**Hand-over note: visit to the state plant protection service**

The service lends equipment to growers' cooperatives and is about to tender for a battery-powered agricultural spraying drone with a 20 litre tank. It replaces knapsack spraying on slopes and wet fields where tractors can't go. With the other states that may join the contract, plan for 3,000 a year.

What they need:
- Take-off mass with a full tank of at most 55 kg, and a span in flight within 2.4 m square.
- It travels on a pickup beside the mixing tank, in a space 1.25 m wide and 1.0 m long. One person stows it without tools.
- Their field chargers serve 48 V packs. One pack must give 0.13 h of hover with a full load, at no more than 6 kW.
- At least 8 l/min of spray, a swath of 4 m, and a drop size that can be changed in flight.
- It follows the ground and stops for obstacles by itself.
- One person in gloves changes the battery and refills without tools. The filling spout is 60 mm across and may come from either side.
- It stands on a 15° slope with a full tank.
- It is hosed down every evening, and pesticide gets everywhere.
- District depots must be able to exchange a damaged arm with hand tools. The tender scores this.

The tender's ceiling is 8,000 euros with one battery, so our works cost has to stay near 3,200. Price carries more points than the last half kilogram.

We are a light-metal and plastics shop with our own assembly line. We have no composite lay-up, and our moulding tools have no unscrewing cores. Motors, cells, sensors and other specialist units can be bought in.

The designer's answer:

**Lifting 20 litres**

Twenty litres add 20 kg to a dry aircraft that I budget at 27 kg: 47 kg, or 461 N. I size each rotor for 120 N in hover and 220 N at full speed. That gives 880 N in all, 1.6 times the weight even at the 55 kg limit. For landing I take three times the weight at that limit, shared by four feet: 55 × 9.81 × 3 / 4 = 405 N each.

**Four large rotors or six small ones**

Six rotors in a 2.4 m square can be about 0.77 m across, with 2.8 m² of disc. Four rotors of 1,020 mm have 3.3 m² in less room, and save two motors, two controllers and two arms. The price decides for four, though the aircraft can't fly on after losing one. The flight computer must therefore hold it over a mapped field that includes the landing place, at most 10 m above the ground and no faster than 6 m/s. If one rotor fails, it must stop the other three. A fall from 10 m lasts √(2 × 10 / 9.81) = 1.43 s and carries the aircraft 6 × 1.43 = 8.6 m. While the rotors turn, people must stay out of that field and of a margin of 30 m round it, which leaves 21 m for falling ground, wind and the moment before the other rotors stop.

The rotors stand 780 mm from the centre. Neighbours are 1,103 mm apart at arm height, but each rotor leans 5° about its arm, which brings the front pair and the rear pair closer. Their tips still clear by about 68 mm, and the span is 2.14 m. In hover the lean adds 120 × sin 5° × 0.78 = 8.2 N m of yaw moment to the 5.4 N m of its own reaction.

**Direct drive**

A rotor needs 5.4 N m at 2,150 rpm in hover and 9.8 N m at 2,900 rpm. The bought outrunner set gives 6 N m rated and 11 N m peak, so no reducer is needed. Hover leaves a tenth at most, so the windings' heat is to be tested. At 85 rpm per volt, 6 N m takes 53 A. The controller is laid out for 55 A, and 100 A for seconds. It sits on the arm beside the motor, in the rotor's wash, which keeps the phase leads short.

Two 6002 bearings carry the rotor. The propeller is screwed to the bell, so its torque bypasses the shaft.

Carbon blades would have to be bought. Moulded PBT with 30% glass suits our presses and stays stiff when wet. It is softer, so the section is full and nose-heavy. I estimate flutter at about 3,500 rpm, a fifth above full speed.

**Why the arms fold halfway**

With only the blades folded, the aircraft is still about 1.25 m square, too long for the pickup. A fold at the body would carry 220 × 0.617 = 136 N m. At 440 mm from the centre it carries 220 × 0.34 = 75 N m, and the outer arms swing in beside the body. The rear arms fold first, through 145°. The front ones lie outside them at 115°.

Two forged flanges abut when the arm is open. A red die-cast lever closes a wedge over their rims, and a sprung pin locks it. Lift tries to open the lower edge, while the lever grips over the top. I therefore size the hinge to take the whole moment between its two bushes, whose centres are 26 mm apart: 75 / 0.026 = 2.9 kN each, or 30 MPa on 8 × 12 mm. Two squeezed polyurethane washers hold a folded arm where it is put.

The arm is a 40 × 1.5 mm tube. Where it leaves the root, the stress is 220 × 515 / 1,683 mm³ = 67 MPa, against a yield strength of 240 MPa. Fatigue at the pin holes, where the stress peaks, must still be worked out. Carbon tube would save about 0.5 kg on the whole aircraft, but we can't make it and price scores higher. The tubes are bonded and pinned into roots and folds.

**Body and legs**

The body is two extruded side beams and three crossbeams, joined by M5 screws. The closed 20 × 80 mm beams resist the twist from the arms, and their outer shelves carry tank and legs. One crossbeam profile serves three places with different holes. Folded sheet would need more pieces to close the same boxes.

Each leg is one bent 28 mm aluminium tube whose two lower bends are the feet. That makes two pieces instead of four struts with a brace. The feet stand 368 mm apart across and 400 mm along. Their strength under 405 N each has yet to be calculated.

**From tank to drop**

The tank is rotationally moulded in HDPE with a 3 mm wall. Blow moulding would be quicker, but its tool is hard to pay back at 3,000 a year. The wall scatters, so the coarse threads have 0.5 mm of play. The mating threads in caps and nuts are cut on the lathe, as we have no unscrewing cores. Fixings screw into bosses spin-welded into blind pockets, so none pierces the wall. A filler on each wing opens 80 mm clear.

Diaphragm pumps would put valves in the pesticide. In a peristaltic pump only the tube and its fittings are wetted, and at rest the pinched tube shuts the flow. Two pumps at 900 rpm should give about 5 l/min each.

Fixed nozzles tie drop size to pressure. A spinning disc sets it by speed. The discs hang under the rear rotors, nearly 1.2 m apart, where the wash spreads the spray. Throwing liquid off a 76 mm disc takes flow × radius² × speed. At 1.5 l/min and 16,000 rpm that is 0.025 × 0.038² × 1,676 = 0.06 N m, the motor's whole rating, with nothing left for drag of seal and air. At 5 l/min the same torque allows only 4,800 rpm, and coarser drops.

**A pack for gloved hands**

Thirteen cells at 3.7 V make 48 V. At 20 Ah they hold 962 Wh, against 6,000 × 0.13 = 780 Wh needed. Hover draws 125 A. Bursts reach 290 A, against the cells' 300 A. At 46 V the same power takes 303 A, so the motors' total current needs a limit.

The pack slides down between flared guides, and its plug mates on the way. Two turnbuttons hold it, each locked by a sprung pin. Perforated aluminium half-shells let air to the cells and take the switch's heat.

**Wash water and wiring**

Deck, floor and hood lie on foam seals. With the plugged hollows of the side beams they form one sealed room for the central electronics, which needs fewer seals than a box for every unit.

Two copper bus bars feed four pairs of 6 mm² silicone wire, about 31 A each in hover. Each arm's harness runs through the tubes and the open bore of the fold with slack, between two rubber bungs. Spray hoses of 10 mm run outside, tied to leg and arm. Obstacle radar, terrain radar and camera are bought sealed to IP67.

**Assembly and depot work**

Arm roots go on the side beams first, because their screws enter from inside. Then come crossbeams, battery socket, floor and arms. Motors are built on the bench. Tank and pumps hang on as one unit, followed by legs, deck, hood, atomisers and propellers. At a depot, one hinge nut frees an outer arm. Its supply leads are soldered to the controller, so the deck comes off first, and the harness is unscrewed from the bus bars and drawn out with the arm. On a rear arm the spray hose is released too. An inner arm comes off with its root by four screws, reached from inside the frame. At the rear, the battery guide covers two of them and has to come off first. A bent tube can't be replaced alone, since it is bonded.

**Check against the brief**

- Tank: 20 litres, with about 3 litres of air space by estimate. Test by filling.
- Mass: met on estimate. The budget gives 47 kg. Adding up the pieces, wires and hoses gives nearer 49.5 kg, so the dry budget is overrun by some 2.5 kg.
- Span: met, 2.14 m.
- Stowed size: met by geometry, about 1.1 × 0.9 m in 1.25 × 1.0 m. All latches and pivots work by hand. Loading by one person isn't shown: without water it weighs some 29.5 kg, so it needs a ramp or hoist.
- 48 V: met by the pack, 13 × 3.7 = 48.1 V. The service must say whether its chargers end at 13 × 4.2 = 54.6 V and fit the plug.
- Hover power and time: to be tested. At 120 N a rotor, shaft power is 4 × 5.4 × 225 = 4.9 kW, which leaves 1.1 kW for losses and electronics. At 49.5 kg each rotor lifts 122 N, which takes about 0.1 kW more.
- Flow, swath and drop size: to be tested. About 10 l/min is expected. The finest drops are available only below 3 l/min in all. At 8 l/min the discs reach 6,000 rpm at most; we have to ask the service if that is fine enough.
- Ground following and obstacle stop: to be tested. The sensors look only ahead and down. Whatever stands beside or behind goes unseen, so the flight computer must let the aircraft travel nose first only and turn it at the end of each row, which costs some flying time.
- Battery change and refilling: no tools needed, and the 60 mm spout enters either 80 mm filler. Pulling the locks' 12 mm knobs in gloves is to be tested.
- Slope: met on estimate. The centre of mass is about 320 mm up and 170 mm ahead of the rear feet, so it tips backward first: 170 / 320 gives 28°.
- Hosing and pesticide: to be tested. Central electronics and controllers are sealed, but the rotor motors and the battery's shells are open to air and rely on varnished windings and a potted board. Water can stand in the battery's base, which needs drain holes. Solvents may swell the pumps' silicone hoses, which then need another material.
- Arm exchange: possible with hand tools, but slow, as the deck has to come off. The time is to be tested.
- Cost: not costed. Four rotors, aluminium tubes, moulded blades and the rotationally moulded tank serve it. Quotes must show whether it stays near 3,200 euros.

Six more things need proof: the windings' heat in hover, the arm tubes' fatigue, the legs under 405 N a foot, the fold under 75 N m, the blades' flutter margin, and the 200 A pack fuse through 290 A bursts. There is no wired emergency stop. The aircraft disarms by software or by the battery's button. That button lies between the turning rotors, so before release the pilot's transmitter must get a guarded stop key, and the aircraft a separate receiver for it that opens the pack's switch without the flight computer. Pressed in flight, it drops the aircraft. Until then, the need for a stop from outside the rotors that doesn't rely on the flight computer is missed. Still to be worked out are the receiver's supply, a place where its aerial hears the key, a line of its own through the battery's socket and plug, whose signal wires now carry only the CAN bus, and what the switch does when the radio link fades. The model has neither the receiver nor that line.

design.py (build123d, millimetres) builds the pieces and their assembly, and ends with product, the parts list, where each made piece names the folder of its shop programs. Its other words: bodies: what moves as one, the first standing still; joins: how the copies of a body hold; joints: a tree, each at 0 in the pose drawn; stops: copies that meet at the end of a range; order: each copy with the way it comes from, and how far; show: about six seconds of the product at work; carries: the load of its use; yearly: how many are made in a year; spec: the ratings, loads, sizes and flows of such a product; drives: what moves each axis; tools: tool points with their payload; balances: it walks, flies, swims or balances; harnesses: wires and cables with their ends, holds and runs, cut to length. Part 1 of 5:

FILE: design.py
"""Four-rotor crop sprayer, 20 litres. The nose points to +y; the battery, pumps and atomisers are at the tail."""

import math
from collections import namedtuple
from functools import cache

from build123d import *


# Layout
ROTOR_R, FOLD_R, ARM_Z = 780, 440, 420  # rotor and fold from the centre, arm above the feet
ROTOR_TILT = 5  # about the arm, for yaw authority
ARM_NAMES = ("rear right", "rear left", "front left", "front right")
ARM_TURNS = (315, 225, 135, 45)
HANDS = (1, -1, 1, -1)  # 1: the rotor turns anticlockwise and the arm folds that way
PROP_TURNS = (31, 63, 25, 107)
FOLD_RANGE, LATCH_RANGE, BLADE_RANGE, STALK_RANGE = 145, 100, 91, 90
DRAFT, CAST_DRAFT, FORGE_DRAFT = 1, 2, 3
WALL = 2.5
PITCH = {3: 0.5, 4: 0.7, 5: 0.8, 6: 1, 10: 1}
CLEAR = {3: 3.4, 4: 4.5, 5: 5.5, 6: 6.6}
PILOT = {2.9: 2.3, 3.5: 2.8, 4.2: 3.3}  # for thread-forming screws
WASHER = {5: (5.3, 10, 1), 6: (6.4, 12, 1.6)}  # ISO 7089
CLINCH_HOLE = 4.2  # for an M3 self-clinching nut
BOARD_T, BOARD_HOLE = 1.6, 3.2

# Frame; its heights count from the underside of the beams
FRAME_Z, BEAM_H = 361, 80
BEAM_IN, BEAM_OUT, SHELF_OUT = 95, 115, 150
BEAM_WEB, BEAM_TOP, SHELF_T = 3, 5, 5
TAIL_Y, MIDDLE_Y, NOSE_Y = -210, -14, 245  # faces of the crossbeams
CROSS_W, CROSS_WEB, CROSS_FLANGE = 20, 4, 5
PORT_IN, PORT_D, PORT_ZS = 6.5, 9, (13, 31, 49, 67)
AXIS_H = ARM_Z - FRAME_Z
ACCESS_D, TOP_SCREW_X, FLANGE_SCREW_IN = 10, 105, 15.5
BAY_SLOT_Y, BAY_SLOT_Z, FEED_AT, FEED_SLOT = 22, 40, (34, 28), (30, 14)  # cable ways
PANEL_W, PANEL_DEEP, PANEL_LAP = 237, 10, 3
PANEL_SCREWS = [(x, z) for x in (-84, 84) for z in (22, 58)]
PANEL_CROSS_X, PANEL_CROSS, PANEL_FIELD_Z = 68, (54, 3), -4
SEAL_T, SEAL_SET, SEAL_STOP = 0.7, 0.5, (5, 10)  # foam seals of deck and floor, free and squeezed, and the shims that stop the deck's screws
DECK_T, DECK_REAR, DECK_HOLE_Y, GROMMET_HOLE = 1.5, -35, 188, 25
DECK_H = SEAL_SET + DECK_T
DECK_WINDOW, DECK_GASKET_W = (90, 24), 3.5  # the battery's plug passes here, and its nose shuts the window
FOAM_T, FOAM_SET = 1.5, 1  # of foam gaskets, free and squeezed
FLOOR_T, FLOOR_W, FLOOR_NOTCH_X = 1.5, 207, 99.7  # it is notched for the front legs' sockets
FLOOR_Z = -SEAL_SET - FLOOR_T
FLOOR_SCREWS = [(x, y) for x in (-70, 70) for y in (MIDDLE_Y - FLANGE_SCREW_IN, NOSE_Y - FLANGE_SCREW_IN)]
FLOOR_EDGE_X, FLOOR_EDGE_YS = 100, (20, 90, 160)  # screws along the side beams
HANDLE_X, HANDLE_Y = 99, 51
Arch = namedtuple("Arch", "span top high deep wide foot")
HANDLE = Arch(134, 100, 46, 14, 26, 18)
HOOD_REAR, HOOD_FRONT, HOOD_W, HOOD_TOP_W, HOOD_H = 28, 232, 130, 80, 34
HOOD_BROW_Y, HOOD_SLOPE, HOOD_CHAMFER = 152, 13, (18, 45)  # from its brow it falls toward the nose
HOOD_FLANGE, HOOD_FLANGE_T, HOOD_STOP = (11, 4), 2.8, 6.4  # beside it and at its ends
HOOD_SCREWS = [(s * x, y) for s in (-1, 1) for x, y in ((70, 38), (70, 130), (59, 214))]
GUIDE_PLAY, GUIDE_H, GUIDE_LEDGE, GUIDE_CHEEK, GUIDE_SCREW_Y, GUIDE_FLARE = 0.3, 56, DECK_H + FOAM_SET, 9, 55, (2, 12)
TURNBUTTON_Y, TURNBUTTON_R, TURNBUTTON_W, TURNBUTTON_T, TURNBUTTON_H = -196.5, 24, 16, 5, 17.5
TURNBUTTON_SLEEVE, TURNBUTTON_CAP = (5.2, 8, 18), (5.3, 15, 1.2)
FRONT_TURNBUTTON = (63, -27.5)  # on the deck, beside the plug
TURNBUTTON_LOCK_R, LOCK_CUP = 17.5, (4.2, 3.4)  # a sprung pin in each arm drops into a cup of the battery's lid
DECK_SIDE_YS = (HANDLE_Y, 195)
DECK_SCREWS = [(x, y) for x in (-TOP_SCREW_X, TOP_SCREW_X) for y in DECK_SIDE_YS] + FLOOR_SCREWS[1::2] + [(-FRONT_TURNBUTTON[0], FRONT_TURNBUTTON[1])]
ANTENNA_D, ANTENNA_BASE_D, ANTENNA_H = 20, 32, 40

# Arms; x runs outward along the tube
TUBE_D, TUBE_WALL, TUBE_SEAT, MOUNT_BORE = 40, 1.5, 40.4, 40.2  # a bonded seat leaves a glue line of 0.2
ROOT_R = BEAM_OUT * math.sqrt(2)  # where the arm meets the side beam
ROOT_SEAT_R, ROOT_PIN_R, ROOT_END_R, ROOT_PIN_SEAT = 205, 233, 265, 25.2
ROOT_FLANGE, ROOT_EDGES = 6.5, (-55, 49, -52.5, 21)
ROOT_SCREWS = [(s, z) for s in (-46, 40) for z in (-45, 10)]  # along the beam and up
SLEEVE_D, SLEEVE_END_D, SLEEVE_L, PIN_SEAT = 49, 46.8, 40, 23.3
FLANGE_R, FLANGE_RIM, FLANGE_ROOT, FLANGE_STOCK = 30, 4.5, 5.4, 0.8
FOLD_SHOULDER, FOLD_PIN_X, FOLD_MOUTH_R, FOLD_MOUTH_ROUND = 4, 27, 17.7, 2
HINGE_Y, HINGE_PIN, KNUCKLE_R, KNUCKLE_MID, KNUCKLE_END, NOSE_L = 34, 8, 8, 19, 30, 12
HINGE_GAP, HINGE_BRAKE, HINGE_BUSH = 1.3, (8.2, 16, 1.5), (8, 10, 12)  # two squeezed washers brake a folded arm with about 6 N m
LATCH_Y, LATCH_EAR_R, LATCH_EAR_W = -36, 5.5, 10
LATCH_R, LATCH_W, LATCH_TIP, LATCH_PULL = 35, 18, 78, 135  # the last two are angles from +y
CATCH_R, CATCH_ANGLE, CATCH_LUG_R, CATCH_LUG_T = 33, 80, 4.5, 4  # a sprung pin in the lever's tip locks it to a lug of the knuckle
PLUNGER_THREAD, PLUNGER_PIN, PLUNGER_STROKE, PLUNGER_BODY, PLUNGER_KNOB = (6, 4.2), 4, 4, (8, 8), (12, 7)
TUBE_END_R, HARNESS_D, BUNG_RS, TUBE_COVER_R = 826, 9.6, (206, 540), 750
MOUNT_L, MOUNT_W, MOUNT_WALL = 100, 45, 2.2
MOUNT_TOP, MOUNT_PLATE_W, MOUNT_PLATE_T = 46, 68, 4
EAR_W, EAR_Z, SLIT = 16, -36, 3
CLAMP_X, CLAMP_Z, CROSS_BOLT_X = 22, -29, 20
CAP_TOP, CAP_DEEP, CAP_LEAN, CAP_SINK = 52, 21, 5, 3  # the cap is a shield, whose face leans in toward its point
CAP_OUTLINE, CAP_FIELD = [(7, -66), (28, -24), (33, 38), (24, CAP_TOP)], [(4, -46), (16, -20), (21, 30), (15, 38)]  # right halves
CAP_SCREWS = [(-12, 23), (12, 23)]

# Speed controller, from the tube's axis
ESC_R, ESC_L, ESC_W = 666, 120, 61
ESC_FOOT, ESC_FLOOR, ESC_RIM, ESC_SPLIT, ESC_SINK, ESC_TOP = 3, 21, 28.8, 30, 35, 46
ESC_HUMP, ESC_HOOD, ESC_HOOD_TOP = 56, (30, 42), 44  # over the capacitors, and over the motor's terminals
ESC_SCREWS = [(x, y) for x in (-50, 50) for y in (-25.5, 25.5)]
ESC_VENT_XS, ESC_VENT_Z = (-10, 42), 16
ESC_SQUEEZE, ESC_STOP_D, ESC_UPSTAND = 0.3, 6, (35, 41.5)  # the gasket rises round the motor's leads: width and top
ESC_BOARD = (90, 54)
ESC_BOARD_SCREWS = [(x, y) for x in (-41, 41) for y in (-22.5, 22.5)]
ESC_SLOT_X, ESC_SLOT = -39, (30, 18)
ESC_AUX, ESC_WELL, ESC_WELL_Z, ESC_GROMMET = (28, 23.8), (16, 8.8), 10, 6  # where the atomiser's lead leaves
SPRAY_LEAD_D, LEAD_CLIP_Y, LEAD_CLIP_Z = 4.3, 14, -21.5
ESC_SUPPLY, ESC_CAN_X = (-40.5, 4.5), -30  # solder pads on the board
PHASE_X, PHASE_YS, PHASE_TERMINAL, PHASE_LEAD_D, PHASE_LEAD_Z = 38, (-12, 0, 12), (9, 9, 3), 5.5, 36.4
PHASE_PINS = [(x, y) for x in (-2.94, 2.94) for y in (-2.94, 2.94)]  # the terminal's pins
LENS_X, LENS = -40, (22, 32)
GAP_PAD_X, GAP_PAD = 10.5, (24, 36, 2)  # the transistors squeeze it to 1.6

# Motor, from the top of its mount
FOOT_SCREWS = [(x, y) for x in (-16, 16) for y in (-28, 28)]
BASE_D, BASE_T, TOWER_D, SPIGOT_L, LEAD_R, LEAD_WAY = 98, 6, 40, 4, 35, 20
MOTOR_BEARING, LOWER_BEARING_Z, UPPER_BEARING_Z = (15, 32, 9), 1, 22  # 6002
STATOR_D, STATOR_Z, STATOR_H, SLOTS, POLES, AIR_GAP = 100, 13, 18, 36, 42, 0.5
TOWER_H = STATOR_Z + STATOR_H
YOKE_D, YOKE_BORE, YOKE_Z = 110, 106, 8
BELL_Z, BELL_TOP, HUB_D, HUB_TOP = 38, 42, 40, 51
SHAFT_HEAD, SHAFT_PRESS, SHAFT_END = (20, 3), 15.04, -2.5
GROOVE_D, GROOVE_W, GROOVE_Z = 14.3, 1.1, -0.5  # DIN 471, 15 x 1
FAN_BORE, FAN_D, FAN_GAP, FAN_T, FAN_SCREW_R, FAN_VANES = 82, 112, 3.5, 2, 47, 18

# Propeller: 120 N for 5.4 N m at 2150 rpm in hover, and 220 N for 9.8 N m at 2900 rpm. At this coning the spin takes the bending off the blade's root.
PROP_D, PIVOT_X, CONING = 1020, 32, 3
PROP_SCREWS = [(x, y) for x in (-8, 8) for y in (-13, 13)]
CLAMP_T, CLAMP_BOSS, CLAMP_STOP, CLAMP_W, CLAMP_STOCK = 5, 6, 17.6, 38, 1.1
BLADE_ROOT_W, BLADE_ROOT_T, BLADE_BUSH = 28, 10, (6, 8, 10)
# from the pivot, chord, thickness, pitch angle, leading edge; the sections are thin enough to mould
BLADE_ROWS = [(17, 26, 9.4, 0, 13), (45, 36, 7, 9, 17), (80, 64, 4.6, 19, 25), (120, 80, 4.4, 21, 29), (180, 77, 4.4, 17.5, 28),
              (250, 67, 4.4, 14, 25), (330, 55, 4.4, 11.5, 21), (400, 44, 4.2, 10, 16), (450, 34, 3.2, 9, 11), (PROP_D / 2 - PIVOT_X, 20, 2, 8.5, 3)]
# share of the chord: share of the thickness. The section is full and nose-heavy, which puts flutter at about 3500 rpm
BLADE_SECTION = {0: 0, 0.03: 0.6, 0.1: 0.9, 0.22: 1, 0.38: 1, 0.58: 0.9, 0.8: 0.38, 1: 0}

# Stalk and atomiser
STALK_Z, STALK_HEAD_R, STALK_KNEE, STALK_LEAN, STALK_L = -53, 14.5, 58, 12, 108
STALK_STOP, BRACKET_T, STALK_WASHER = EAR_Z - STALK_Z, 8, (6.4, 14, 1.5)  # both ends of the swing lie against the motor mount
STALK_D, SPRAY_SLEEVE_D, SPRAY_SLEEVE_H, SPRAY_SCREW_Z, SPRAY_SCREW_Y = 40, 34.4, 16, 8, 23
SPRAY_MOTOR, SPRAY_SHAFT, SPRAY_SEAL = (28, 42), 5, (5, 11, 3)
INLET_X, INLET_BOSS, CHAMBER_Z, SPOUT_Z = -30, (16, 7), -9, -14
DISC_D, DISC_HUB_Z, DISC_Z, DISC_RIBS = 76, -14.5, -22, 24
HOSE_D, HOSE_BORE, BARB_BORE, BARB_L = 12, 8, 5.6, 16
PUSH_IN, HOSE_CLAMP = (15, 20), (11, 12, 5)  # a socket for 10 mm tube, and a closed ear clamp

# Battery, from the middle of its underside
BATTERY_Y, BATTERY_Z, BATTERY_W, BATTERY_D = -112, 243, 176, 140
SHELL_T, SHELL_R, SHELL_IN, SHELL_GAP = 1.2, 6, 2.4, 14
VENT_D, VENT_PITCH, VENT_Z, VENT_ROWS = 5, 13, 34, 10
VENT_COLUMNS = [(23, 2), (36, 0), (57, 0), (70, 2)]  # x, first row
BUMPER_H, SKIRT_Z = 24, 180
COLLAR_Z = FRAME_Z + BEAM_H + GUIDE_LEDGE - BATTERY_Z
LID_Z, LID_W, LID_D, LID_H, LID_SEAT = COLLAR_Z + WALL, 186, 146, 27, 5
LID_NOSE_W, LID_NOSE_Y, LID_LEDGE, LID_HUMP_W = 102, 134, LID_SEAT + DECK_H, 62
LID_SCREWS = [(x, y) for x in (-76, 76) for y in (-58, 58)]
SHELL_SCREW_X, SHELL_SCREW_ZS = 70, (14, 190)
BATTERY_HANDLE = Arch(98, 60, 38, 11, 24, 13)
CELLS, CELL, TAB, TAB_Y, TAB_SLOT = 13, (12, 122, 152), (0.6, 25), 41, (27, 1.6)
CELL_LINK, END_LINK = (CELL[0] - TAB[0], TAB[1], 2), (6, 40, 3)  # copper bars on the board; the tabs come up between them and are soldered from above
BMS, BMS_Z, BMS_SOCKETS = (160, 120), 166, {"J3": (0, 20), "J4": (-72, 21)}
BMS_SCREWS, BMS_SPACER = [(-74, 3), (2, -17), (2, 3), (74, -17)], (3.2, 6, 5)  # the board hangs under the heat bridge
BRIDGE_Y, BRIDGE_W, BRIDGE_T, BRIDGE_DROP = -7, 30, 3, 17
BRIDGE_SCREW_YS, BRIDGE_SCREW_Z = (-15, 0), 161
SWITCH_AT, SWITCH_PAD = (-36.5, -5), (67, 26, 3)  # the pack's transistors squeeze the pad to 2.7
PLUG_Y, PLUG_H, PLUG_POLE_X, PLUG_SCREW_X, PLUG = 115, 15, 18, 37, (86, 20)
SOCKET_Y = BATTERY_Y + PLUG_Y
PLUG_BLADE_XS, PLUG_BLADE, PILOT_X, PILOT_PIN = (-27, -18, -9, 9, 18, 27), (2, 14, 14), 34, (6, 26)  # the pilots enter 12 before the blades
STRAP_W, STRAP_T, STRAP_Y, STRAP_FOOT, STRAP_BOLT, BOARD_NUT_HOLE = 16, 2, 24, 14, 8.5, 6.5
FUSE_PITCH, FUSE_TAB, FUSE_STUD, FUSE_STUD_NECK, FUSE_STUD_HEAD = 30, 1, 5, 5.08, (7.8, 0.8)  # MIDI bolt-down fuse
BUTTON_Y, BUTTON_D = -32, 16

# Electronics bay, in the frame's heights
BUS_BARS = [(30, 40), (60, 20)]  # y and z of the plus and the minus bar
BUS_BAR, BUS_REAR_X, BUS_FRONT_X = (84, 15, 5), 34, 16
SOCKET_SCREWS = [(x, z) for x in (-48, 48) for z in (22, 58)]
HUB_Y, HUB_BOARD, HUB_TRAY_H, HUB_POST = 170, (120, 64), 14, 9
HUB_BOARD_SCREWS = [(x, y) for x in (-55, 55) for y in (-27, 27)]
HUB_SCREW_X = 71
HUB_SOCKETS = {"J1": ("battery", "Micro-Fit", (-5, -21)), "J2": ("rear right", "XH2", (42, -22)), "J3": ("rear left", "XH2", (-42, -22)),
               "J4": ("front left", "XH2", (-48, 0)), "J5": ("front right", "XH2", (48, 0)), "J6": ("computer", "XH4", (18, -22)),
               "J7": ("obstacle radar", "XH4", (-30, 24)), "J8": ("terrain radar", "XH4", (38, 24)), "J9": ("payload", "Micro-Fit row", (-22, -21))}  # one row against the two of J1, so neither lead fits the other socket
COMPUTER_Y, COMPUTER, COMPUTER_FINS, COMPUTER_PLATE_T = 94, (80, 112, 18), 3, 2  # its plugs look toward the nose
COMPUTER_BOARD, COMPUTER_BOARD_Z = (72, 104), 3.5
COMPUTER_PLUG_X, LINK_SOCKET, AERIAL_X, AERIAL_Y, AERIAL_NOTCH_Y = 11, (1, -46), 31, 30, 40
COAX_D, PAYLOAD_CABLE_D = 1.37, 5.7
AERIAL_WAYS = [(1, 160), (-1, 160), (-1, 172)]  # side and y of the grooves in which the hood presses an aerial lead into its gasket
COMPUTER_BOARD_SCREWS = [(x, y) for x in (-31, 31) for y in (-47, 47)]
DAMPERS, DAMPER = [(x, y) for x in (-46, 46) for y in (-42, 12)], (10, 8)
RADAR, RADAR_Z, RADAR_SCREW_X = (72, 170), 22, 60
CAMERA, CAMERA_Z, CAMERA_SCREW_X = (44, 22, 56), 58, 15
TERRAIN, TERRAIN_Y, TERRAIN_SCREW_X = (84, 50, 20), 214, 32
LEAD_HOLE = 14
PAYLOAD_PLUG, PAYLOAD_PLUG_AT, PAYLOAD_SCREWS = (34, 60), (-170, -48, -7), [(-141, -40), (-141, -26)]

# Tank; heights above the feet, y from its middle
TANK_Y, TANK_D, TANK_WALL = 33, 296, 3  # its depth
TANK_TOP, TANK_BOTTOM, TANK_MIDDLE = 324, 140, 240
# The body is one bow from neck to neck. Its sections fan out from the middle: x and z on the upper outline, x and z on the
# lower and outer one, half the depth, and the fullness (2 is round, 8 nearly square).
TANK_ROWS = [(TANK_MIDDLE / 2, TANK_TOP, TANK_MIDDLE / 2, TANK_BOTTOM, TANK_D / 2, 7), (132, TANK_TOP, 142, TANK_BOTTOM, TANK_D / 2, 7),
             (146, TANK_TOP, 200, 164, 143, 6), (158, TANK_TOP, 244, 180, 134, 5), (164, 326, 272, 194, 125, 4.2), (168, 330, 270, 230, 110, 3.8),
             (171, 335, 263, 262, 88, 3.2), (174, 341, 255, 286, 61, 2.4), (177, 349, 259, 304, 48, 2)]
TANK_THROAT, TANK_LEDGE = (27, 16), 0.3  # from there to there under a filler's mouth the body is round, and so much slimmer than the neck
NOTCH_W, NOTCH_Y, NOTCH_Z = 192, -68, 235
SUMP_R, SUMP_Z, SUMP_BLEND, OUTLET_D, OUTLET_Z = 96, 166, 20, 46, 57
FILLER_X, FILLER_Z, FILLER_LEAN, FILLER_D = 233, 362, 22, 98
PORT_X, PORT_Z, PORT_Y, SENSOR_PORT_D = 216, 228, -160, 70
GASKET_T, RING_WALL, RING_TOP, RING_SKIRT, RING_LIP = 2, 2.2, 3, 14, 5  # of caps and ring nuts; the skirt counts from the neck's mouth
THREAD_PITCH, THREAD_TURNS, THREAD_H, THREAD_PLAY, THREAD_FLANK = 5, 2, 2.3, 0.5, 15  # the play takes up the tank's scatter
THREAD_CREST, THREAD_TIP, THREAD_END, THREAD_RELIEF = 1.5, 1.7, -3, -4  # widths of the neck's crest and the cap's root; heights from the mouth
BARB_X, BARB_Z, BARB_END = 7, -13, 38
TANK_MOUNT_X, TANK_MOUNT_YS = 133, (-55, 75)
TANK_BOSS, TANK_BOSS_PROUD = (14, 12), 2  # across, and deep in its blind pocket
RAIL_X, RAIL_Y, RAIL_W, RAIL_L = 126, 10, 44, 240

# Legs, in their own plane
LEG_D, LEG_WALL, LEG_BEND = 28, 1.5, 56
LEG_Y, FOOT_X, FOOT_Y, LEG_LEAN, LEG_SPLAY, LEG_RISE = 25, 184, 200, 6.7, 16, 45
ARCH_H, SADDLE_D, SADDLE_L = 119, 39, 60
LEG_SOCKET_D, LEG_SOCKET_L, LEG_STOP, LEG_BOLT_Z, LEG_FLANGE, LEG_FLANGE_L, LEG_FLANGE_R = 36.5, 46, 12, 30, 6, 56, 7
LEG_SCREWS = [(x, y) for x in (107, 123) for y in (-20, 20)]

# Pumps, from the top of the case
PUMP_X, PUMP_Y, PUMP_Z = 38, -152, 160
TRACK_R, PUMP_WALL, PUMP_H, PUMP_REAR, TUBE_Z = 28, 3, 34, 40, -19
TUBE_R = TRACK_R - HOSE_D / 2
ROLLER_D, ROLLER_L, ROLLER_R, ROLLER_PIN = 16, 19.6, 16.7, (5, 24)  # the rollers press the hose's two walls from 4 to 3.3
CARRIER_T, CARRIER_D, CARRIER_H, CARRIER_NOSE = 3, 44, 26, 1.4
PUMP_MOTOR, PUMP_SHAFT, PUMP_FLAT, PUMP_BEARING = (36, 58), 8, 3, (8, 16, 5)  # 688
PUMP_JOURNAL, PUMP_JOURNAL_L, PUMP_LEAD_IN = 7.97, 6, 0.5  # 8 e7, greased: the cover's bearing slides on and off the shaft's end by hand
PUMP_MOTOR_SCREWS = [(x, y) for x in (-10, 10) for y in (-10, 10)]
PUMP_COVER_SCREWS = [(-23, 23), (23, 23), (0, -35)]
PORT_NECK, ELBOW_Y = 9, -51
PUMP_BRACKET_T, PUMP_BRACKET_W, PUMP_BRACKET_REAR, PUMP_BRACKET_TOP = 3, 116, -187, 218
PUMP_BRACKET_SCREWS = [(x, z) for x in (-50, 50) for z in (182, 211)]
SPRAY_HUB, SPRAY_HUB_CORNER, SPRAY_HUB_HEEL, SPRAY_HUB_Z, SPRAY_HUB_SCREW_Z, SPRAY_HUB_STOP = (74, 88, 22), 36, 16, 220, 35, 7
SPRAY_HUB_SHOULDER, SPRAY_HUB_NOSE = 13, [(22, -42), (36, 20)]  # the cover's nose tapers downward, and looks out of the guard: its right half
GUARD_Y, GUARD_DEEP, GUARD_WALL, GUARD_CORNER, GUARD_EDGE = -135, 60, 2, 45, 8  # its rim and depth
GUARD_OUTLINE = [(28, 80), (76, 107), (76, 176), (58, 240)]  # right half, with heights above the feet
GUARD_ARCH, GUARD_WINDOW, GUARD_SCREWS = (54, 149, 22), (18, 30), [(-30, 171), (30, 171)]  # arch for the suction hoses: width, top, depth
SPRAY_BOARD, SPRAY_BOARD_DEEP, SPRAY_BOARD_SCREWS = (60, 50), 8, [(-25, 0), (25, 0)]
SPRAY_SOCKETS, SPRAY_SOCKET_D, SPRAY_SOCKET_H = {"J1": (8.5, 8), "J2": (-8.5, -12), "J3": (8.5, -12), "J4": (-8.5, 8)}, 10, 7.5  # sealed M8 sockets, IEC 61076-2-104

X, Y, Z = Vector(1, 0, 0), Vector(0, 1, 0), Vector(0, 0, 1)
SIDES = (1, -1)
CUT = Mode.SUBTRACT
Bore = namedtuple("Bore", "at along d depth kind", defaults=["drill"])  # kind: drill, tap, ream or seat (flat-bottomed)


def sin(angle):
    return math.sin(math.radians(angle))


def cos(angle):
    return math.cos(math.radians(angle))


def tan(angle):
    return math.tan(math.radians(angle))


def polar(r, angle, centre=(0, 0)):
    return centre[0] + r * cos(angle), centre[1] + r * sin(angle)


def level(points, z):
    return [(x, y, z) for x, y in points]


def rod(at, way, d, length, draft=0):
    """A round solid from a point along a direction, which narrows by the draft."""
    plane = Plane(Vector(at), z_dir=way)
    return Solid.make_cone(d / 2, d / 2 - length * tan(draft), length, plane) if draft else Solid.make_cylinder(d / 2, length, plane)


def bosses(points, way, d, length, draft=0, mode=Mode.ADD):
    add([rod(at, way, d, length, draft) for at in points], mode=mode)


def drafted(sketch, amount, draft=DRAFT, mode=Mode.ADD):
    """Extrudes a sketch with draft, to either side of its plane."""
    solids = [Solid.extrude_taper(face, Z * abs(amount), draft) if draft else Solid.extrude(face, Z * abs(amount)) for face in sketch.sketch_local.faces()]
    add([sketch.workplanes[0].location * (solid if solid.center().Z * amount > 0 else solid.mirror(Plane.XY)) for solid in solids], mode=mode)


def pads(plane, points, length, width, radius, amount, draft=DRAFT, mode=Mode.ADD):
    """Rounded rectangles on a plane, extruded with draft."""
    with BuildSketch(plane) as outline:
        with Locations(*points):
            RectangleRounded(length, width, radius) if radius else Rectangle(length, width)
    drafted(outline, amount, draft, mode)


def pad(at, length, width, radius, amount, draft=DRAFT, mode=Mode.ADD):
    pads(Plane.XY.offset(at[2]), [at[:2]], length, width, radius, amount, draft, mode)


def symmetric(plane, half, radius, inset=0):
    """A rounded outline from the corners of its right half, or what lies the inset within it."""
    with BuildSketch(plane) as outline:
        Polygon(*half, *[(-u, v) for u, v in half[::-1]], align=None)
        fillet(outline.vertices(), radius)
        if inset:
            offset(amount=-inset)
    return outline


def turned(profile, place=Location(), mode=Mode.ADD):
    """Revolves a profile of (radius, height) about the z axis of a place."""
    add(place * Solid.revolve(Face(Wire.make_polygon([(r, 0, z) for r, z in profile])), 360, Axis.Z), mode=mode)


def prism(plane, corners, half, mode=Mode.ADD):
    """Extrudes a polygon to both sides of its plane."""
    add(Solid.extrude(plane.offset(-half) * Face(Wire.make_polygon(corners)), plane.z_dir * 2 * half), mode=mode)


def drill_size(hole):
    """Diameter and full depth of the drill that starts a hole."""
    if hole.kind == "tap":
        return hole.d - PITCH[hole.d], hole.depth + 2 * PITCH[hole.d]
    return (hole.d - 0.25 if hole.d > 13 else round(hole.d - 0.2, 1), hole.depth + 1) if hole.kind == "ream" else (hole.d, hole.depth)


def drill(holes):
    for kind in ("seat", "drill", "ream", "tap"):
        tools = []
        for hole in (h for h in holes if h.kind == kind):
            d, deep = drill_size(hole)
            profile = [(0, 0), (hole.d / 2, 0), (hole.d / 2, hole.depth)]
            profile += [(d / 2, hole.depth), (d / 2, deep)] if d < hole.d else []
            profile += [(0, deep + (0 if kind == "seat" else 0.3 * d))]
            tools.append(Plane(Vector(hole.at), z_dir=hole.along) * Solid.revolve(Face(Wire.make_polygon([(r, 0, z) for r, z in profile])), 360, Axis.Z))
        if tools:
            add(tools, mode=CUT)


def mirrored(part, plane):
    with BuildPart() as other:
        add(part.mirror(plane))
    return other.part


def ring(bore, outside, height):
    with BuildPart() as plain:
        turned([(bore / 2, 0), (outside / 2, 0), (outside / 2, height), (bore / 2, height)])
    return plain.part


def bare_board(size, holes=()):
    with BuildPart() as board:
        pad((0, 0, 0), *size, 3, BOARD_T, 0)
        if holes:
            bosses(level(holes, 0), Z, BOARD_HOLE, BOARD_T, mode=CUT)
    return board.part


ALONG_X = Rot(0, 90, 0)  # turns z into x


# Arms

ROOT_FACE = Plane((0, 0, 0), x_dir=Y - X, z_dir=X + Y)  # the side beam's outer face, seen from the arm


def pin_holes(x, d, seat):
    """Seats and threads for the two screws that pin a bonded tube."""
    return [hole for s in SIDES for hole in (Bore((x, 0, s * (seat + 2)), -s * Z, 2 * d + 2, 2, "seat"), Bore((x, 0, s * seat), -s * Z, d, seat - TUBE_D / 2 + 2.7, "tap"))]


ROOT_HOLES = pin_holes(ROOT_PIN_R - ROOT_R, 5, ROOT_PIN_SEAT) + [Bore(ROOT_FACE.from_local_coords(at), ROOT_FACE.z_dir, 5, 9, "tap") for at in ROOT_SCREWS]


@cache
def make_arm_root(raw=False):
    seat, end, back = ROOT_SEAT_R - ROOT_R, ROOT_END_R - ROOT_R, -30
    s0, s1, z0, z1 = ROOT_EDGES
    with BuildPart() as root:
        turned([(0, back), (25.2, back), (SLEEVE_END_D / 2, end), (0, end)], ALONG_X * Rot(0, 0, 24))
        for y in (-10, 10):  # gussets
            with BuildSketch(Plane.YZ.offset(back)) as deep:
                with Locations((y, -36)):
                    RectangleRounded(5.4, 42, 1.5)
            with BuildSketch(Plane.YZ.offset(end - 8)) as shallow:
                with Locations((y, -17.5)):
                    RectangleRounded(3, 5, 1)
            loft([deep.sketch, shallow.sketch])
        for s in SIDES:  # ribs under the pinning screws
            ends = []
            for x, wide, rise in ((back, 12.4, 1.7), (ROOT_PIN_R - ROOT_R + 9, 10, 0.4)):
                with BuildSketch(Plane.YZ.offset(x)) as rib:
                    with Locations((0, s * (ROOT_PIN_SEAT + rise - 4))):
                        RectangleRounded(wide, 8, 1.5)
                ends.append(rib.sketch)
            loft(ends)
        split(bisect_by=ROOT_FACE)
        with BuildSketch(ROOT_FACE) as sole:
            with Locations(((s0 + s1) / 2, (z0 + z1) / 2)):
                RectangleRounded(s1 - s0, z1 - z0, 8)
        with BuildSketch(ROOT_FACE.offset(ROOT_FLANGE)) as face:
            with Locations(((s0 + s1) / 2 - ROOT_FLANGE, (z0 + z1) / 2)):
                RectangleRounded(s1 - s0 - 1, z1 - z0 - 1, 7.5)
        loft([sole.sketch, face.sketch])
        pads(Plane((0, 0, z0 + 1), x_dir=Y - X, z_dir=Z), [(0, -1)], 20, 2, 0, -1.3, 0)  # a pad for the gate
        turned([(0, back), (20, back), (18.6, seat), (19.65, end), (0, end)], ALONG_X, CUT)
        if not raw:
            turned([(0, seat), (TUBE_SEAT / 2, seat), (TUBE_SEAT / 2, end - 0.5), (TUBE_SEAT / 2 + 0.5, end), (0, end)], ALONG_X, CUT)
            drill(ROOT_HOLES)
    return root.part


@cache
def make_arm_root_mirrored(raw=False):
    return mirrored(make_arm_root(raw), Plane.XZ)


INNER_TUBE_L = FOLD_R - FOLD_SHOULDER - ROOT_SEAT_R
INNER_TUBE_HOLES = [Bore((r - ROOT_SEAT_R, 0, s * TUBE_D / 2), -s * Z, d, 4) for r, d in ((ROOT_PIN_R, 5.2), (FOLD_R - FOLD_PIN_X, 3.2)) for s in SIDES]
OUTER_TUBE_HOLES = [Bore((FOLD_PIN_X, 0, s * TUBE_D / 2), -s * Z, 3.2, 4) for s in SIDES] + [
    Bore(X * (ROTOR_R - FOLD_R + hand * CROSS_BOLT_X) + way * s * TUBE_D / 2, -s * way, 5.2, 4)  # one pair for each hand of the rotor's tilt
    for hand in SIDES for way in [Vector(0, *polar(1, hand * ROTOR_TILT))] for s in SIDES]


def arm_tube(start, end):
    turned([(TUBE_D / 2 - TUBE_WALL, start), (TUBE_D / 2, start), (TUBE_D / 2, end), (TUBE_D / 2 - TUBE_WALL, end)], ALONG_X)


@cache
def make_inner_tube():
    with BuildPart() as tube:
        arm_tube(0, INNER_TUBE_L)
        drill(INNER_TUBE_HOLES)
    return tube.part


@cache
def make_outer_tube():
    with BuildPart() as tube:
        arm_tube(FOLD_SHOULDER, TUBE_END_R - FOLD_R)
        with BuildSketch():
            with Locations((ESC_R + ESC_SLOT_X - FOLD_R, 0)):
                SlotOverall(*ESC_SLOT)  # the harness leaves here
        extrude(amount=TUBE_D, mode=CUT)
        drill(OUTER_TUBE_HOLES)
    return tube.part


@cache
def make_arm_bung():  # grips the harness on each side of a fold and keeps water out
    r, bore = TUBE_D / 2 - TUBE_WALL, HARNESS_D / 2
    with BuildPart() as bung:
        turned([(bore, 0), (r + 0.3, 0), (r + 0.2, 7), (r - 0.6, 8), (r - 2.5, 8), (r - 3, 3), (bore + 3, 3), (bore + 2.5, 8), (bore - 0.1, 8)])
    return bung.part


def fold_sleeve(way, raw):
    """The flanged sleeve of one half of a fold. The flange's back is a wedge for the latch."""
    turned([(0, 0), (FLANGE_R, 0), (FLANGE_R - 0.25, way * FLANGE_RIM), (SLEEVE_D / 2 - 0.05, way * FLANGE_ROOT), (SLEEVE_END_D / 2, way * SLEEVE_L), (0, way * SLEEVE_L)], ALONG_X)
    if raw:
        inner, face = FOLD_MOUTH_R + FOLD_MOUTH_ROUND + 0.2, -way * FLANGE_STOCK
        turned([(inner, 0), (FLANGE_R, 0), (FLANGE_R - 0.3, face), (inner + 0.3, face)], ALONG_X)
    prism(Plane.XY, [(-8, SLEEVE_D / 2 + 0.2), (0, SLEEVE_D / 2 + 0.6), (8, SLEEVE_D / 2 + 0.2), (8, HINGE_Y), (-8, HINGE_Y)], FLANGE_R, CUT)


def fold_lug(way, half, corners):
    """The knuckle as forged, with draft to both sides of the flange's face."""
    with BuildPart() as lug:
        with BuildSketch():
            with Locations((0, HINGE_Y)):
                Circle(KNUCKLE_R)
            Polygon(*[(0, 15), (way * 22, 16), (way * 24, 21), *corners][::way], align=None)
        extrude(amount=half + 1, both=True)
        drop = 30 * tan(FORGE_DRAFT)
        prism(Plane.XZ, [(0, half), (-30, half - drop), (-30, drop - half), (0, -half), (30, drop - half), (30, half - drop)], 60, Mode.INTERSECT)
    return lug.part


def fold_bore(way, raw):
    turned([(0, 0), (FOLD_MOUTH_R, 0), (FOLD_MOUTH_R - 0.2, way * FOLD_SHOULDER), (19, way * SLEEVE_L), (0, way * SLEEVE_L)], ALONG_X, CUT)
    fillet(edges().sort_by(lambda e: e.distance_to((0, FOLD_MOUTH_R, 0)))[0], FOLD_MOUTH_ROUND)  # the harness lies here when the arm is folded
    if not raw:
        r, end = TUBE_SEAT / 2, way * SLEEVE_L
        turned([(0, way * FOLD_SHOULDER), (r, way * FOLD_SHOULDER), (r, end - way * 0.5), (r + 0.5, end), (0, end)], ALONG_X, CUT)


CATCH_Y, CATCH_Z = polar(CATCH_R, CATCH_ANGLE)
FORK_HOLES = pin_holes(-FOLD_PIN_X, 3, PIN_SEAT) + [Bore((0, HINGE_Y, s * (KNUCKLE_END + 2)), -s * Z, 20, 2, "seat") for s in SIDES]
FORK_HOLES += [Bore((0, HINGE_Y, KNUCKLE_END), -Z, HINGE_PIN + 0.02, 2 * KNUCKLE_END + 1, "ream"), Bore((LATCH_EAR_W / 2, LATCH_Y, 0), -X, 4.1, LATCH_EAR_W + 1)]
KNUCKLE_HOLES = pin_holes(FOLD_PIN_X, 3, PIN_SEAT) + [Bore((0, HINGE_Y, KNUCKLE_MID), -Z, HINGE_BUSH[1], 2 * KNUCKLE_MID + 1, "ream")]
KNUCKLE_HOLES += [Bore((CATCH_LUG_T, CATCH_Y, s * CATCH_Z), -X, PLUNGER_PIN, CATCH_LUG_T + 1) for s in SIDES]


@cache
def make_fold_fork(raw=False):
    with BuildPart() as fork:
        fold_sleeve(-1, raw)
        add(fold_lug(-1, KNUCKLE_END + 1.5, [polar(KNUCKLE_R, 135, (0, HINGE_Y)), (0, HINGE_Y)]))
        with BuildSketch(Plane.YZ) as ear:
            with Locations((LATCH_Y + 6, 0)):
                SlotCenterToCenter(12, 2 * LATCH_EAR_R)
        drafted(ear, -FLANGE_RIM + 0.3, FORGE_DRAFT)
        for s in SIDES:
            bosses([(0, LATCH_Y, 0)], s * X, 2 * LATCH_EAR_R - 0.4, LATCH_EAR_W / 2, FORGE_DRAFT)
        fold_bore(-1, raw)
        if not raw:
            pads(Plane.XZ.offset(-SLEEVE_D / 2), [(0, 0)], 60, 2 * (KNUCKLE_MID + HINGE_GAP), 0, -30, 0, CUT)
            drill(FORK_HOLES)
    return fork.part


# The nose lies flat on the floor of the fork's slot when the arm is folded.
NOSE_HEEL = polar(HINGE_Y - SLEEVE_D / 2, 270 - FOLD_RANGE, (0, HINGE_Y))
NOSE_TIP = polar(NOSE_L, 180 - FOLD_RANGE, NOSE_HEEL)


@cache
def make_fold_knuckle(raw=False):
    with BuildPart() as knuckle:
        fold_sleeve(1, raw)
        add(fold_lug(1, KNUCKLE_MID + 2, [NOSE_TIP, NOSE_HEEL, polar(KNUCKLE_R, 155, (0, HINGE_Y)), (0, HINGE_Y)]))
        with BuildSketch(Plane.YZ) as lugs:  # one for each hand of the fold
            for s in SIDES:
                with Locations(polar(CATCH_R - 1.5, s * CATCH_ANGLE)):
                    SlotCenterToCenter(3, 2 * CATCH_LUG_R, rotation=s * CATCH_ANGLE)
        drafted(lugs, CATCH_LUG_T, FORGE_DRAFT)
        fold_bore(1, raw)
        if not raw:
            pads(Plane.XZ.offset(-SLEEVE_D / 2), [(0, s * (KNUCKLE_MID + 6)) for s in SIDES], 60, 12, 0, -30, 0, CUT)
            drill(KNUCKLE_HOLES)
    return knuckle.part


LATCH_PLANE = Plane((0, 0, 0), x_dir=X, z_dir=(0, *polar(1, LATCH_PULL)))  # z points out through the middle of the lever
LATCH_SEAT, PLUNGER_SEAT, LATCH_INNER_R, LATCH_HEEL_R = 8.75, 8.82, 25.4, 8.4
LATCH_RESERVE, LATCH_PINCH = 0.8, 0.02  # the wedge can close so much further on thin flanges; when it is shut, each cheek is sprung so far
LATCH_HOLES = [Bore((LATCH_W / 2, LATCH_Y, 0), -X, 4.1, LATCH_W), Bore((LATCH_W / 2, CATCH_Y, CATCH_Z), -X, PLUNGER_THREAD[0], LATCH_W + 2, "tap")]
LATCH_HEEL = 270 + math.degrees(math.acos(LATCH_EAR_R / (LATCH_EAR_R + 0.5))) - LATCH_RANGE  # it meets the ear when the lever is open


def latch_draft(half):
    top = half - 50 * tan(0.6)
    prism(Plane(LATCH_PLANE.location * Plane.XZ.location), [(-half, 0), (half, 0), (top, 50), (-top, 50)], 60, Mode.INTERSECT)


def latch_channel():
    """The wedge that closes over both flanges, and the room for the ear."""
    pivot, r = (LATCH_Y, 0), LATCH_EAR_R + 0.5
    slope = (FLANGE_ROOT - FLANGE_RIM) / (FLANGE_R - SLEEVE_D / 2 - 0.2)
    rim, root = FLANGE_RIM - (LATCH_RESERVE + 0.25) * slope - LATCH_PINCH, FLANGE_RIM + 9.75 * slope - LATCH_PINCH
    with BuildPart() as channel:
        with BuildSketch(Plane.YZ):
            with Locations(pivot):
                Circle(r)
            Polygon(pivot, polar(12, LATCH_HEEL, pivot), polar(20, 280, pivot), (LATCH_Y + 18, r), (LATCH_Y, r), align=None)
        extrude(amount=LATCH_W, both=True)
        latch_draft(LATCH_EAR_W / 2 + 0.82)
        turned([(FLANGE_R - 10, -root), (FLANGE_R + LATCH_RESERVE, -rim), (FLANGE_R + LATCH_RESERVE, rim), (FLANGE_R - 10, root)], ALONG_X)
    return channel.part


def latch_pockets():
    """The lever is cored out behind its pivot and under its finger tab."""
    with BuildPart() as pockets:
        prism(Plane.YZ, [(LATCH_Y, 0), (-20, 10), polar(FLANGE_R, 136), (LATCH_Y - 4, 3.4)], LATCH_W)
        prism(Plane.YZ, [polar(22, 88), polar(30, 55), polar(42, 67), polar(38, 85), polar(FLANGE_R + 0.3, 99)], LATCH_W)
        latch_draft(FLANGE_RIM)
    return pockets.part


def latch_outline():
    pivot = (LATCH_Y, 0)
    with BuildSketch(Plane.YZ) as outline:
        with BuildLine():
            low, heel, crown = polar(5.6, 300, pivot), polar(LATCH_HEEL_R, 215, pivot), polar(LATCH_HEEL_R, 140, pivot)
            RadiusArc(polar(LATCH_INNER_R, LATCH_TIP), polar(LATCH_INNER_R, 152), -LATCH_INNER_R)
            Line(polar(LATCH_INNER_R, 152), polar(5.6, 340, pivot))
            ThreePointArc(polar(5.6, 340, pivot), low, polar(5.6, 262, pivot))
            Line(polar(5.6, 262, pivot), heel)
            ThreePointArc(heel, polar(LATCH_HEEL_R, 180, pivot), crown)
            Line(crown, polar(LATCH_R, 135))
            RadiusArc(polar(LATCH_R, 135), polar(LATCH_R, 100), LATCH_R)
            tab = [(CATCH_Y + y, CATCH_Z + z) for y, z in ((-3.5, 7.8), (6.5, 8.5), (8, 7), (5.2, -3))]  # finger tab
            Polyline(polar(LATCH_R, 100), *tab, polar(LATCH_INNER_R, LATCH_TIP))
        make_face()
    return outline.sketch


@cache
def make_fold_latch(raw=False):
    with BuildPart() as latch:
        extrude(latch_outline(), amount=LATCH_W, both=True)
        latch_draft(LATCH_W / 2)
        add(latch_pockets(), mode=CUT)
        add(latch_channel(), mode=CUT)
        if not raw:
            drill(LATCH_HOLES)
    return latch.part


@cache
def make_plunger_body():
    (d, length), (flats, high) = PLUNGER_THREAD, PLUNGER_BODY
    with BuildPart() as body:
        with BuildSketch():
            RegularPolygon(flats / 2, 6, major_radius=False)
        extrude(amount=high)
        bosses([(0, 0, 0)], -Z, d, length)
        bosses([(0, 0, high)], -Z, PLUNGER_PIN + 0.04, high + length, mode=CUT)
    return body.part


@cache
def make_plunger_pin():
    """Its tip is a slow taper, which finds the lug's hole and draws the lever home."""
    r, seat, root, (knob, high) = PLUNGER_PIN / 2, PLUNGER_BODY[1], -PLUNGER_THREAD[1], PLUNGER_KNOB
    with BuildPart() as pin:
        turned([(0, root - PLUNGER_STROKE), (r - 0.8, root - PLUNGER_STROKE), (r - 0.25, root - PLUNGER_STROKE + 0.8), (r - 0.02, root - 1), (r - 0.02, seat),
                (knob / 2 - 2, seat), (knob / 2 - 2, seat + 2), (knob / 2, seat + 4), (knob / 2, seat + high - 1), (knob / 2 - 1, seat + high), (0, seat + high)])
    return pin.part


def mount_section():
    """The extruded section: a ring for the tube under a hollow pedestal."""
    under = MOUNT_TOP - MOUNT_PLATE_T
    with BuildSketch() as section:
        Rectangle(MOUNT_W, MOUNT_TOP, align=(Align.CENTER, Align.MIN))
        with Locations((0, (under + 18) / 2)):
            RectangleRounded(MOUNT_W - 2 * MOUNT_WALL, under - 18, 2, mode=CUT)
        Circle(MOUNT_W / 2)
        with Locations((0, MOUNT_TOP - MOUNT_PLATE_T / 2)):
            RectangleRounded(MOUNT_PLATE_W, MOUNT_PLATE_T, 1)
        with Locations((0, EAR_Z / 2)):
            RectangleRounded(EAR_W, -EAR_Z, 1.5)
        with Locations((0, (EAR_Z - TUBE_D / 2) / 2)):
            SlotOverall(11, SLIT, rotation=90, mode=CUT)
        with Locations(*CAP_SCREWS):
            Circle(4.5)
            Circle(PILOT[4.2] / 2, mode=CUT)
        Circle(MOUNT_BORE / 2, mode=CUT)
    return section.sketch


MOUNT_HOLES = [Bore((x, y, MOUNT_TOP), -Z, CLEAR[5], MOUNT_PLATE_T + 1) for x, y in FOOT_SCREWS]
MOUNT_HOLES += [Bore((s * LEAD_R, 0, MOUNT_TOP), -Z, LEAD_WAY, MOUNT_PLATE_T + 1) for s in SIDES]
MOUNT_HOLES += [Bore((s * CLAMP_X, -EAR_W / 2, CLAMP_Z), Y, CLEAR[5], (EAR_W - SLIT) / 2 + 0.2) for s in SIDES]
MOUNT_HOLES += [Bore((s * CLAMP_X, -EAR_W / 2, CLAMP_Z), Y, 5, EAR_W + 2, "tap") for s in SIDES]
MOUNT_HOLES += [Bore((CROSS_BOLT_X, s * MOUNT_W / 2, 0), -s * Y, 5.2, 5) for s in SIDES]


@cache
def make_motor_mount():
    with BuildPart() as mount:
        extrude(Plane.YZ * mount_section(), amount=MOUNT_L / 2, both=True)
        r, under = TOWER_D / 2 + 0.05, MOUNT_TOP - MOUNT_PLATE_T - 2.5
        turned([(0, under), (r, under), (r, MOUNT_TOP - 0.5), (r + 0.5, MOUNT_TOP), (0, MOUNT_TOP)], mode=CUT)
        pad((0, 0, 0), MOUNT_L, SLIT, 0, EAR_Z, 0, CUT)
        drill(MOUNT_HOLES)
    return mount.part


def end_cap_body(inset):
    face = Plane((CAP_DEEP - CAP_TOP * tan(CAP_LEAN), 0, 0), x_dir=Y, z_dir=(cos(CAP_LEAN), 0, -sin(CAP_LEAN)))
    with BuildPart() as body:
        drafted(symmetric(Plane.YZ, CAP_OUTLINE, 10.5, inset), CAP_DEEP + 1, 9)
        split(bisect_by=face.offset(-inset), keep=Keep.BOTTOM)
        fillet(body.faces().sort_by(Axis.X)[-1].edges(), 5 - inset)
        drafted(symmetric(face, CAP_FIELD, 5, -inset), -CAP_SINK - inset, 25, CUT)
    return body.part


@cache
def make_end_cap():
    wells = [Vector(0, y, z) for y, z in CAP_SCREWS]
    with BuildPart() as cap:
        add(end_cap_body(0))
        with BuildPart(mode=CUT):
            add(end_cap_body(2))
            bosses(wells, X, 12.4, CAP_DEEP, -DRAFT, CUT)
        bosses([at + 2 * X for at in wells], X, 8.7, CAP_DEEP, -DRAFT, CUT)
        bosses(wells, X, CLEAR[4], 2, mode=CUT)
    return cap.part

# Speed controllers

ESC_VENTS = [Bore((x, s * ESC_W / 2, ESC_VENT_Z), -s * Y, 3, 3.5) for x in ESC_VENT_XS for s in SIDES]  # in the skirt, under the floor


@cache
def make_controller_tray(raw=False):
    floor_top, (long, wide) = ESC_FLOOR + 2, ESC_SLOT
    with BuildPart() as tray:
        pad((0, 0, ESC_RIM), ESC_L, ESC_W, 7, ESC_FOOT - ESC_RIM)
        pad((0, 0, ESC_RIM), ESC_L - 4, ESC_W - 4, 5, floor_top - ESC_RIM, mode=CUT)
        pad((0, 0, ESC_FOOT), ESC_L - 4.6, ESC_W - 4.6, 5, ESC_FLOOR - ESC_FOOT, mode=CUT)
        bosses(level(ESC_SCREWS, floor_top - 1), Z, 8.4, ESC_RIM - floor_top + 1, DRAFT)
        bosses(level(ESC_SCREWS, ESC_RIM), Z, ESC_STOP_D, ESC_SPLIT - ESC_RIM, DRAFT)
        bosses(level(ESC_SCREWS, floor_top - 1), -Z, 8.4, floor_top - 1 - ESC_FOOT, DRAFT)
        bosses(level(ESC_SCREWS, floor_top - 1), Z, 3.4, 10, -0.6, CUT)
        bosses(level(ESC_SCREWS, floor_top - 1), -Z, 3.4, 20, -0.6, CUT)
        bosses(level(ESC_BOARD_SCREWS, floor_top), Z, 6.2, ESC_RIM - floor_top, DRAFT)
        bosses(level(ESC_BOARD_SCREWS, ESC_RIM), -Z, PILOT[2.9], ESC_RIM - floor_top, mode=CUT)
        pad((ESC_SLOT_X, 0, ESC_FLOOR), long + 9, wide + 11, 6.5, -9)  # a collar round the tube's slot
        for amount in (2, -11):
            pad((ESC_SLOT_X, 0, floor_top - 1), long + 4, wide + 6, 4, amount, -DRAFT, CUT)
        pad((ESC_AUX[0], ESC_AUX[1] - 0.5, ESC_FLOOR), ESC_WELL[0] + 4, ESC_WELL[1] + 3, 2, ESC_WELL_Z - 2 - ESC_FLOOR)
        pad((*ESC_AUX, floor_top), *ESC_WELL, 1, ESC_WELL_Z - floor_top, mode=CUT)
        bosses([(*ESC_AUX, ESC_WELL_Z)], -Z, ESC_GROMMET, 2, mode=CUT)
        bosses([(-ESC_L, 0, 0)], X, TUBE_D, 2 * ESC_L, mode=CUT)  # saddle
        if not raw:
            drill(ESC_VENTS)
    return tray.part


def lead_upstand(inset, deep):
    wide, top = ESC_UPSTAND
    with BuildPart() as upstand:
        pad((ESC_L / 2 - 1.6, 0, ESC_SPLIT), deep, wide - 2 * inset, 0, top - inset - ESC_SPLIT, 3)
    return upstand.part


@cache
def make_controller_gasket():
    t = ESC_SPLIT + ESC_SQUEEZE - ESC_RIM
    with BuildPart() as gasket:
        pad((0, 0, ESC_RIM), ESC_L, ESC_W, 7, t, 0)
        pad((0, 0, ESC_RIM), ESC_L - 6.4, ESC_W - 6.4, 4, t, 0, CUT)
        pads(Plane.XY.offset(ESC_RIM), ESC_SCREWS, 9, 9, 3, t, 0)
        bosses(level(ESC_SCREWS, ESC_RIM), Z, ESC_STOP_D, t, mode=CUT)
        add(lead_upstand(0, 3.2))
        bosses([(ESC_L / 2, y, PHASE_LEAD_Z) for y in PHASE_YS], -X, PHASE_LEAD_D - 0.2, 4, mode=CUT)
    return gasket.part


@cache
def make_tray_grommet(bore):
    r = ESC_GROMMET / 2
    with BuildPart() as grommet:
        turned([(bore / 2, -3.5), (r - 0.2, -3.5), (r + 0.7, -2), (r, -2), (r, 0), (r + 1, 0), (r + 1, 1), (bore / 2, 1)])
    return grommet.part


STRAP_EAR = 5


@cache
def make_controller_strap():
    r, y = TUBE_D / 2, ESC_SCREWS[1][1]
    with BuildPart() as strap:
        with BuildSketch(Plane.YZ):
            Circle(r + WALL)
            with Locations((0, -1 - STRAP_EAR / 2)):
                Rectangle(2 * ESC_W, STRAP_EAR - 1)
            Circle(r, mode=CUT)
        extrude(amount=10, both=True)
        pad((0, 0, -1.5), 13, ESC_W, 4, -30, mode=Mode.INTERSECT)
        bosses([(0, s * y, 0) for s in SIDES], -Z, 3.7, 8, 0.6, CUT)
        with BuildPart():  # a fork that grips the atomiser's lead
            pad((0, LEAD_CLIP_Y, -11), 8, SPRAY_LEAD_D + 4, 1, -13.5)
            pad((0, LEAD_CLIP_Y, LEAD_CLIP_Z + SPRAY_LEAD_D / 2), 10, SPRAY_LEAD_D - 0.2, 0, -8, -DRAFT, CUT)
            bosses([(-10, 0, 0)], X, TUBE_D + WALL, 20, mode=CUT)
    return strap.part


ESC_LID_HOLES = [Bore((x, y, ESC_SPLIT), Z, 3, 6, "tap") for x, y in ESC_SCREWS]
ESC_HUMP_X, ESC_HOOD_X = (ESC_HUMP - ESC_L) / 2 + 0.4, (ESC_L - ESC_HOOD[0]) / 2 - 0.4


@cache
def make_controller_lid(raw=False):
    with BuildPart() as lid:
        pad((0, 0, ESC_SPLIT), ESC_L, ESC_W, 7, ESC_SINK - ESC_SPLIT, CAST_DRAFT)
        pad((ESC_HOOD_X, 0, ESC_SINK), *ESC_HOOD, 3, ESC_HOOD_TOP - ESC_SINK, CAST_DRAFT)
        fillet(lid.edges().group_by(Axis.Z)[-1], 1)
        pad((ESC_HUMP_X, 0, ESC_SINK), ESC_HUMP, ESC_W - 0.8, 6.6, ESC_TOP - ESC_SINK, CAST_DRAFT)
        fillet(lid.edges().group_by(Axis.Z)[-1], 2)
        pads(Plane.XY.offset(ESC_SINK), [(13, 5.6 * k) for k in range(-3, 4)], 36, 2.2, 0.9, ESC_HOOD_TOP - ESC_SINK - 1.2, 3)  # fins
        pad((0, 0, ESC_SPLIT), ESC_L - 4, ESC_W - 4, 5, ESC_SINK - ESC_SPLIT - 2, 5, CUT)
        pad((ESC_HUMP_X, 0, ESC_SINK - 2), ESC_HUMP - 4.4, ESC_W - 5.2, 4.4, ESC_TOP - ESC_SINK, 4, CUT)
        pad((ESC_HOOD_X, 0, ESC_SINK - 2), ESC_HOOD[0] - 4.4, ESC_HOOD[1] - 4.4, 1.2, ESC_HOOD_TOP - ESC_SINK, 4, CUT)
        add(lead_upstand(ESC_SQUEEZE, 6), mode=CUT)
        for x, y in ESC_SCREWS:
            roof = ESC_TOP - 1 if x < 0 else ESC_SINK - 1
            bosses([(x, y, roof)], -Z, 7.8, roof - ESC_SPLIT, CAST_DRAFT)
            if x > 0:
                bosses([(x, y, ESC_SINK)], Z, 7, 5, 3)
        pad((LENS_X, 0, ESC_TOP - 2), *LENS, 4, 2, 0, CUT)
        if not raw:
            drill(ESC_LID_HOLES)
    return lid.part


@cache
def make_lamp_lens():
    with BuildPart() as lens:
        pad((0, 0, 0), LENS[0] + 5, LENS[1] + 5, 6, 3, 10)
        fillet(lens.edges().group_by(Axis.Z)[-1], 1.5)
        pad((0, 0, 0), LENS[0] - 0.2, LENS[1] - 0.2, 3.9, -2)
        pad((0, 0, -2), LENS[0] - 3.6, LENS[1] - 3.6, 2.4, 3, 3, CUT)
    return lens.part


@cache
def make_controller_board():  # its coating is left out
    with BuildPart() as board:
        add(bare_board(ESC_BOARD, ESC_BOARD_SCREWS))
        bosses([(ESC_SUPPLY[0], s * ESC_SUPPLY[1], 0) for s in SIDES], Z, 4.4, BOARD_T, mode=CUT)
        bosses([(PHASE_X, y, 0) for y in PHASE_YS], Z, 4.3, BOARD_T, mode=CUT)
        bosses([(PHASE_X + dx, y + dy, 0) for y in PHASE_YS for dx, dy in PHASE_PINS], Z, 1.85, BOARD_T, mode=CUT)
    return board.part


@cache
def make_phase_terminal():
    with BuildPart() as terminal:
        pad((0, 0, 0), *PHASE_TERMINAL[:2], 0.5, PHASE_TERMINAL[2], 0)
        bosses([(0, 0, 0)], Z, 4, PHASE_TERMINAL[2], mode=CUT)
        bosses([(*at, 0) for at in PHASE_PINS], -Z, 1.6, 2.5)
    return terminal.part


@cache
def make_gap_pad(size):
    with BuildPart() as gap_pad:
        pad((0, 0, 0), *size[:2], 0, -size[2], 0)
    return gap_pad.part


# Motors

SEAT_R, TOWER_R = (MOTOR_BEARING[1] - 0.02) / 2, TOWER_D / 2
BASE_UNDERSIDE = [(TOWER_R - 0.5, -SPIGOT_L), (TOWER_R, 0.5 - SPIGOT_L), (TOWER_R, 0), (BASE_D / 2 - 0.5, 0), (BASE_D / 2, 0.5), (BASE_D / 2, BASE_T)]
BASE_TOWER = [(TOWER_R - 0.5, TOWER_H), (TOWER_R - 0.02, TOWER_H - 0.5), (TOWER_R - 0.02, STATOR_Z), (TOWER_R + 2, STATOR_Z), (TOWER_R + 2, BASE_T)]
BASE_UPPER_SEAT = [(SEAT_R + 0.5, TOWER_H), (SEAT_R, TOWER_H - 0.5), (SEAT_R, UPPER_BEARING_Z), (SEAT_R - 1.5, UPPER_BEARING_Z)]
BASE_LOWER_SEAT = [(SEAT_R + 0.5, -SPIGOT_L), (SEAT_R, 0.5 - SPIGOT_L), (SEAT_R, LOWER_BEARING_Z + MOTOR_BEARING[2]), (SEAT_R - 1.5, LOWER_BEARING_Z + MOTOR_BEARING[2])]
BASE_HOLES = [Bore((x, y, 0), Z, 5, BASE_T + 2, "tap") for x, y in FOOT_SCREWS]
BASE_HOLES += [Bore((*polar(LEAD_R, 90 * k), 0), Z, LEAD_WAY, BASE_T + 1) for k in range(4)]


@cache
def make_motor_base():
    with BuildPart() as base:
        turned(BASE_UNDERSIDE + BASE_TOWER[::-1] + BASE_UPPER_SEAT + BASE_LOWER_SEAT[::-1])
        drill(BASE_HOLES)
    return base.part


BELL_TOPSIDE = [(HUB_D / 2 - 0.5, HUB_TOP), (HUB_D / 2, HUB_TOP - 0.5), (HUB_D / 2, BELL_TOP + 1.5), (HUB_D / 2 + 1.5, BELL_TOP), (YOKE_D / 2, BELL_TOP)]
BELL_SPIGOT = [(YOKE_BORE / 2 - 0.5, BELL_Z - 3), (YOKE_BORE / 2 - 0.02, BELL_Z - 2.5), (YOKE_BORE / 2 - 0.02, BELL_Z), (YOKE_D / 2, BELL_Z)]
BELL_DISH = [(9.8, TOWER_H), (10.2, TOWER_H + 4), (14, BELL_Z), (YOKE_BORE / 2 - 3.5, BELL_Z), (YOKE_BORE / 2 - 3, BELL_Z - 3)]  # as forged
FAN_SCREWS = [polar(FAN_SCREW_R, 90 + 120 * k) for k in range(3)]
BELL_HOLES = [Bore((x, y, HUB_TOP), -Z, 4, HUB_TOP - BELL_Z + 1.5, "tap") for x, y in PROP_SCREWS]
BELL_HOLES += [Bore((x, y, BELL_TOP), -Z, 3, BELL_TOP - BELL_Z + 1, "tap") for x, y in FAN_SCREWS]
BELL_HOLES += [Bore((*polar(35, 60 * k), BELL_TOP), -Z, 22, BELL_TOP - BELL_Z + 1) for k in range(6)]
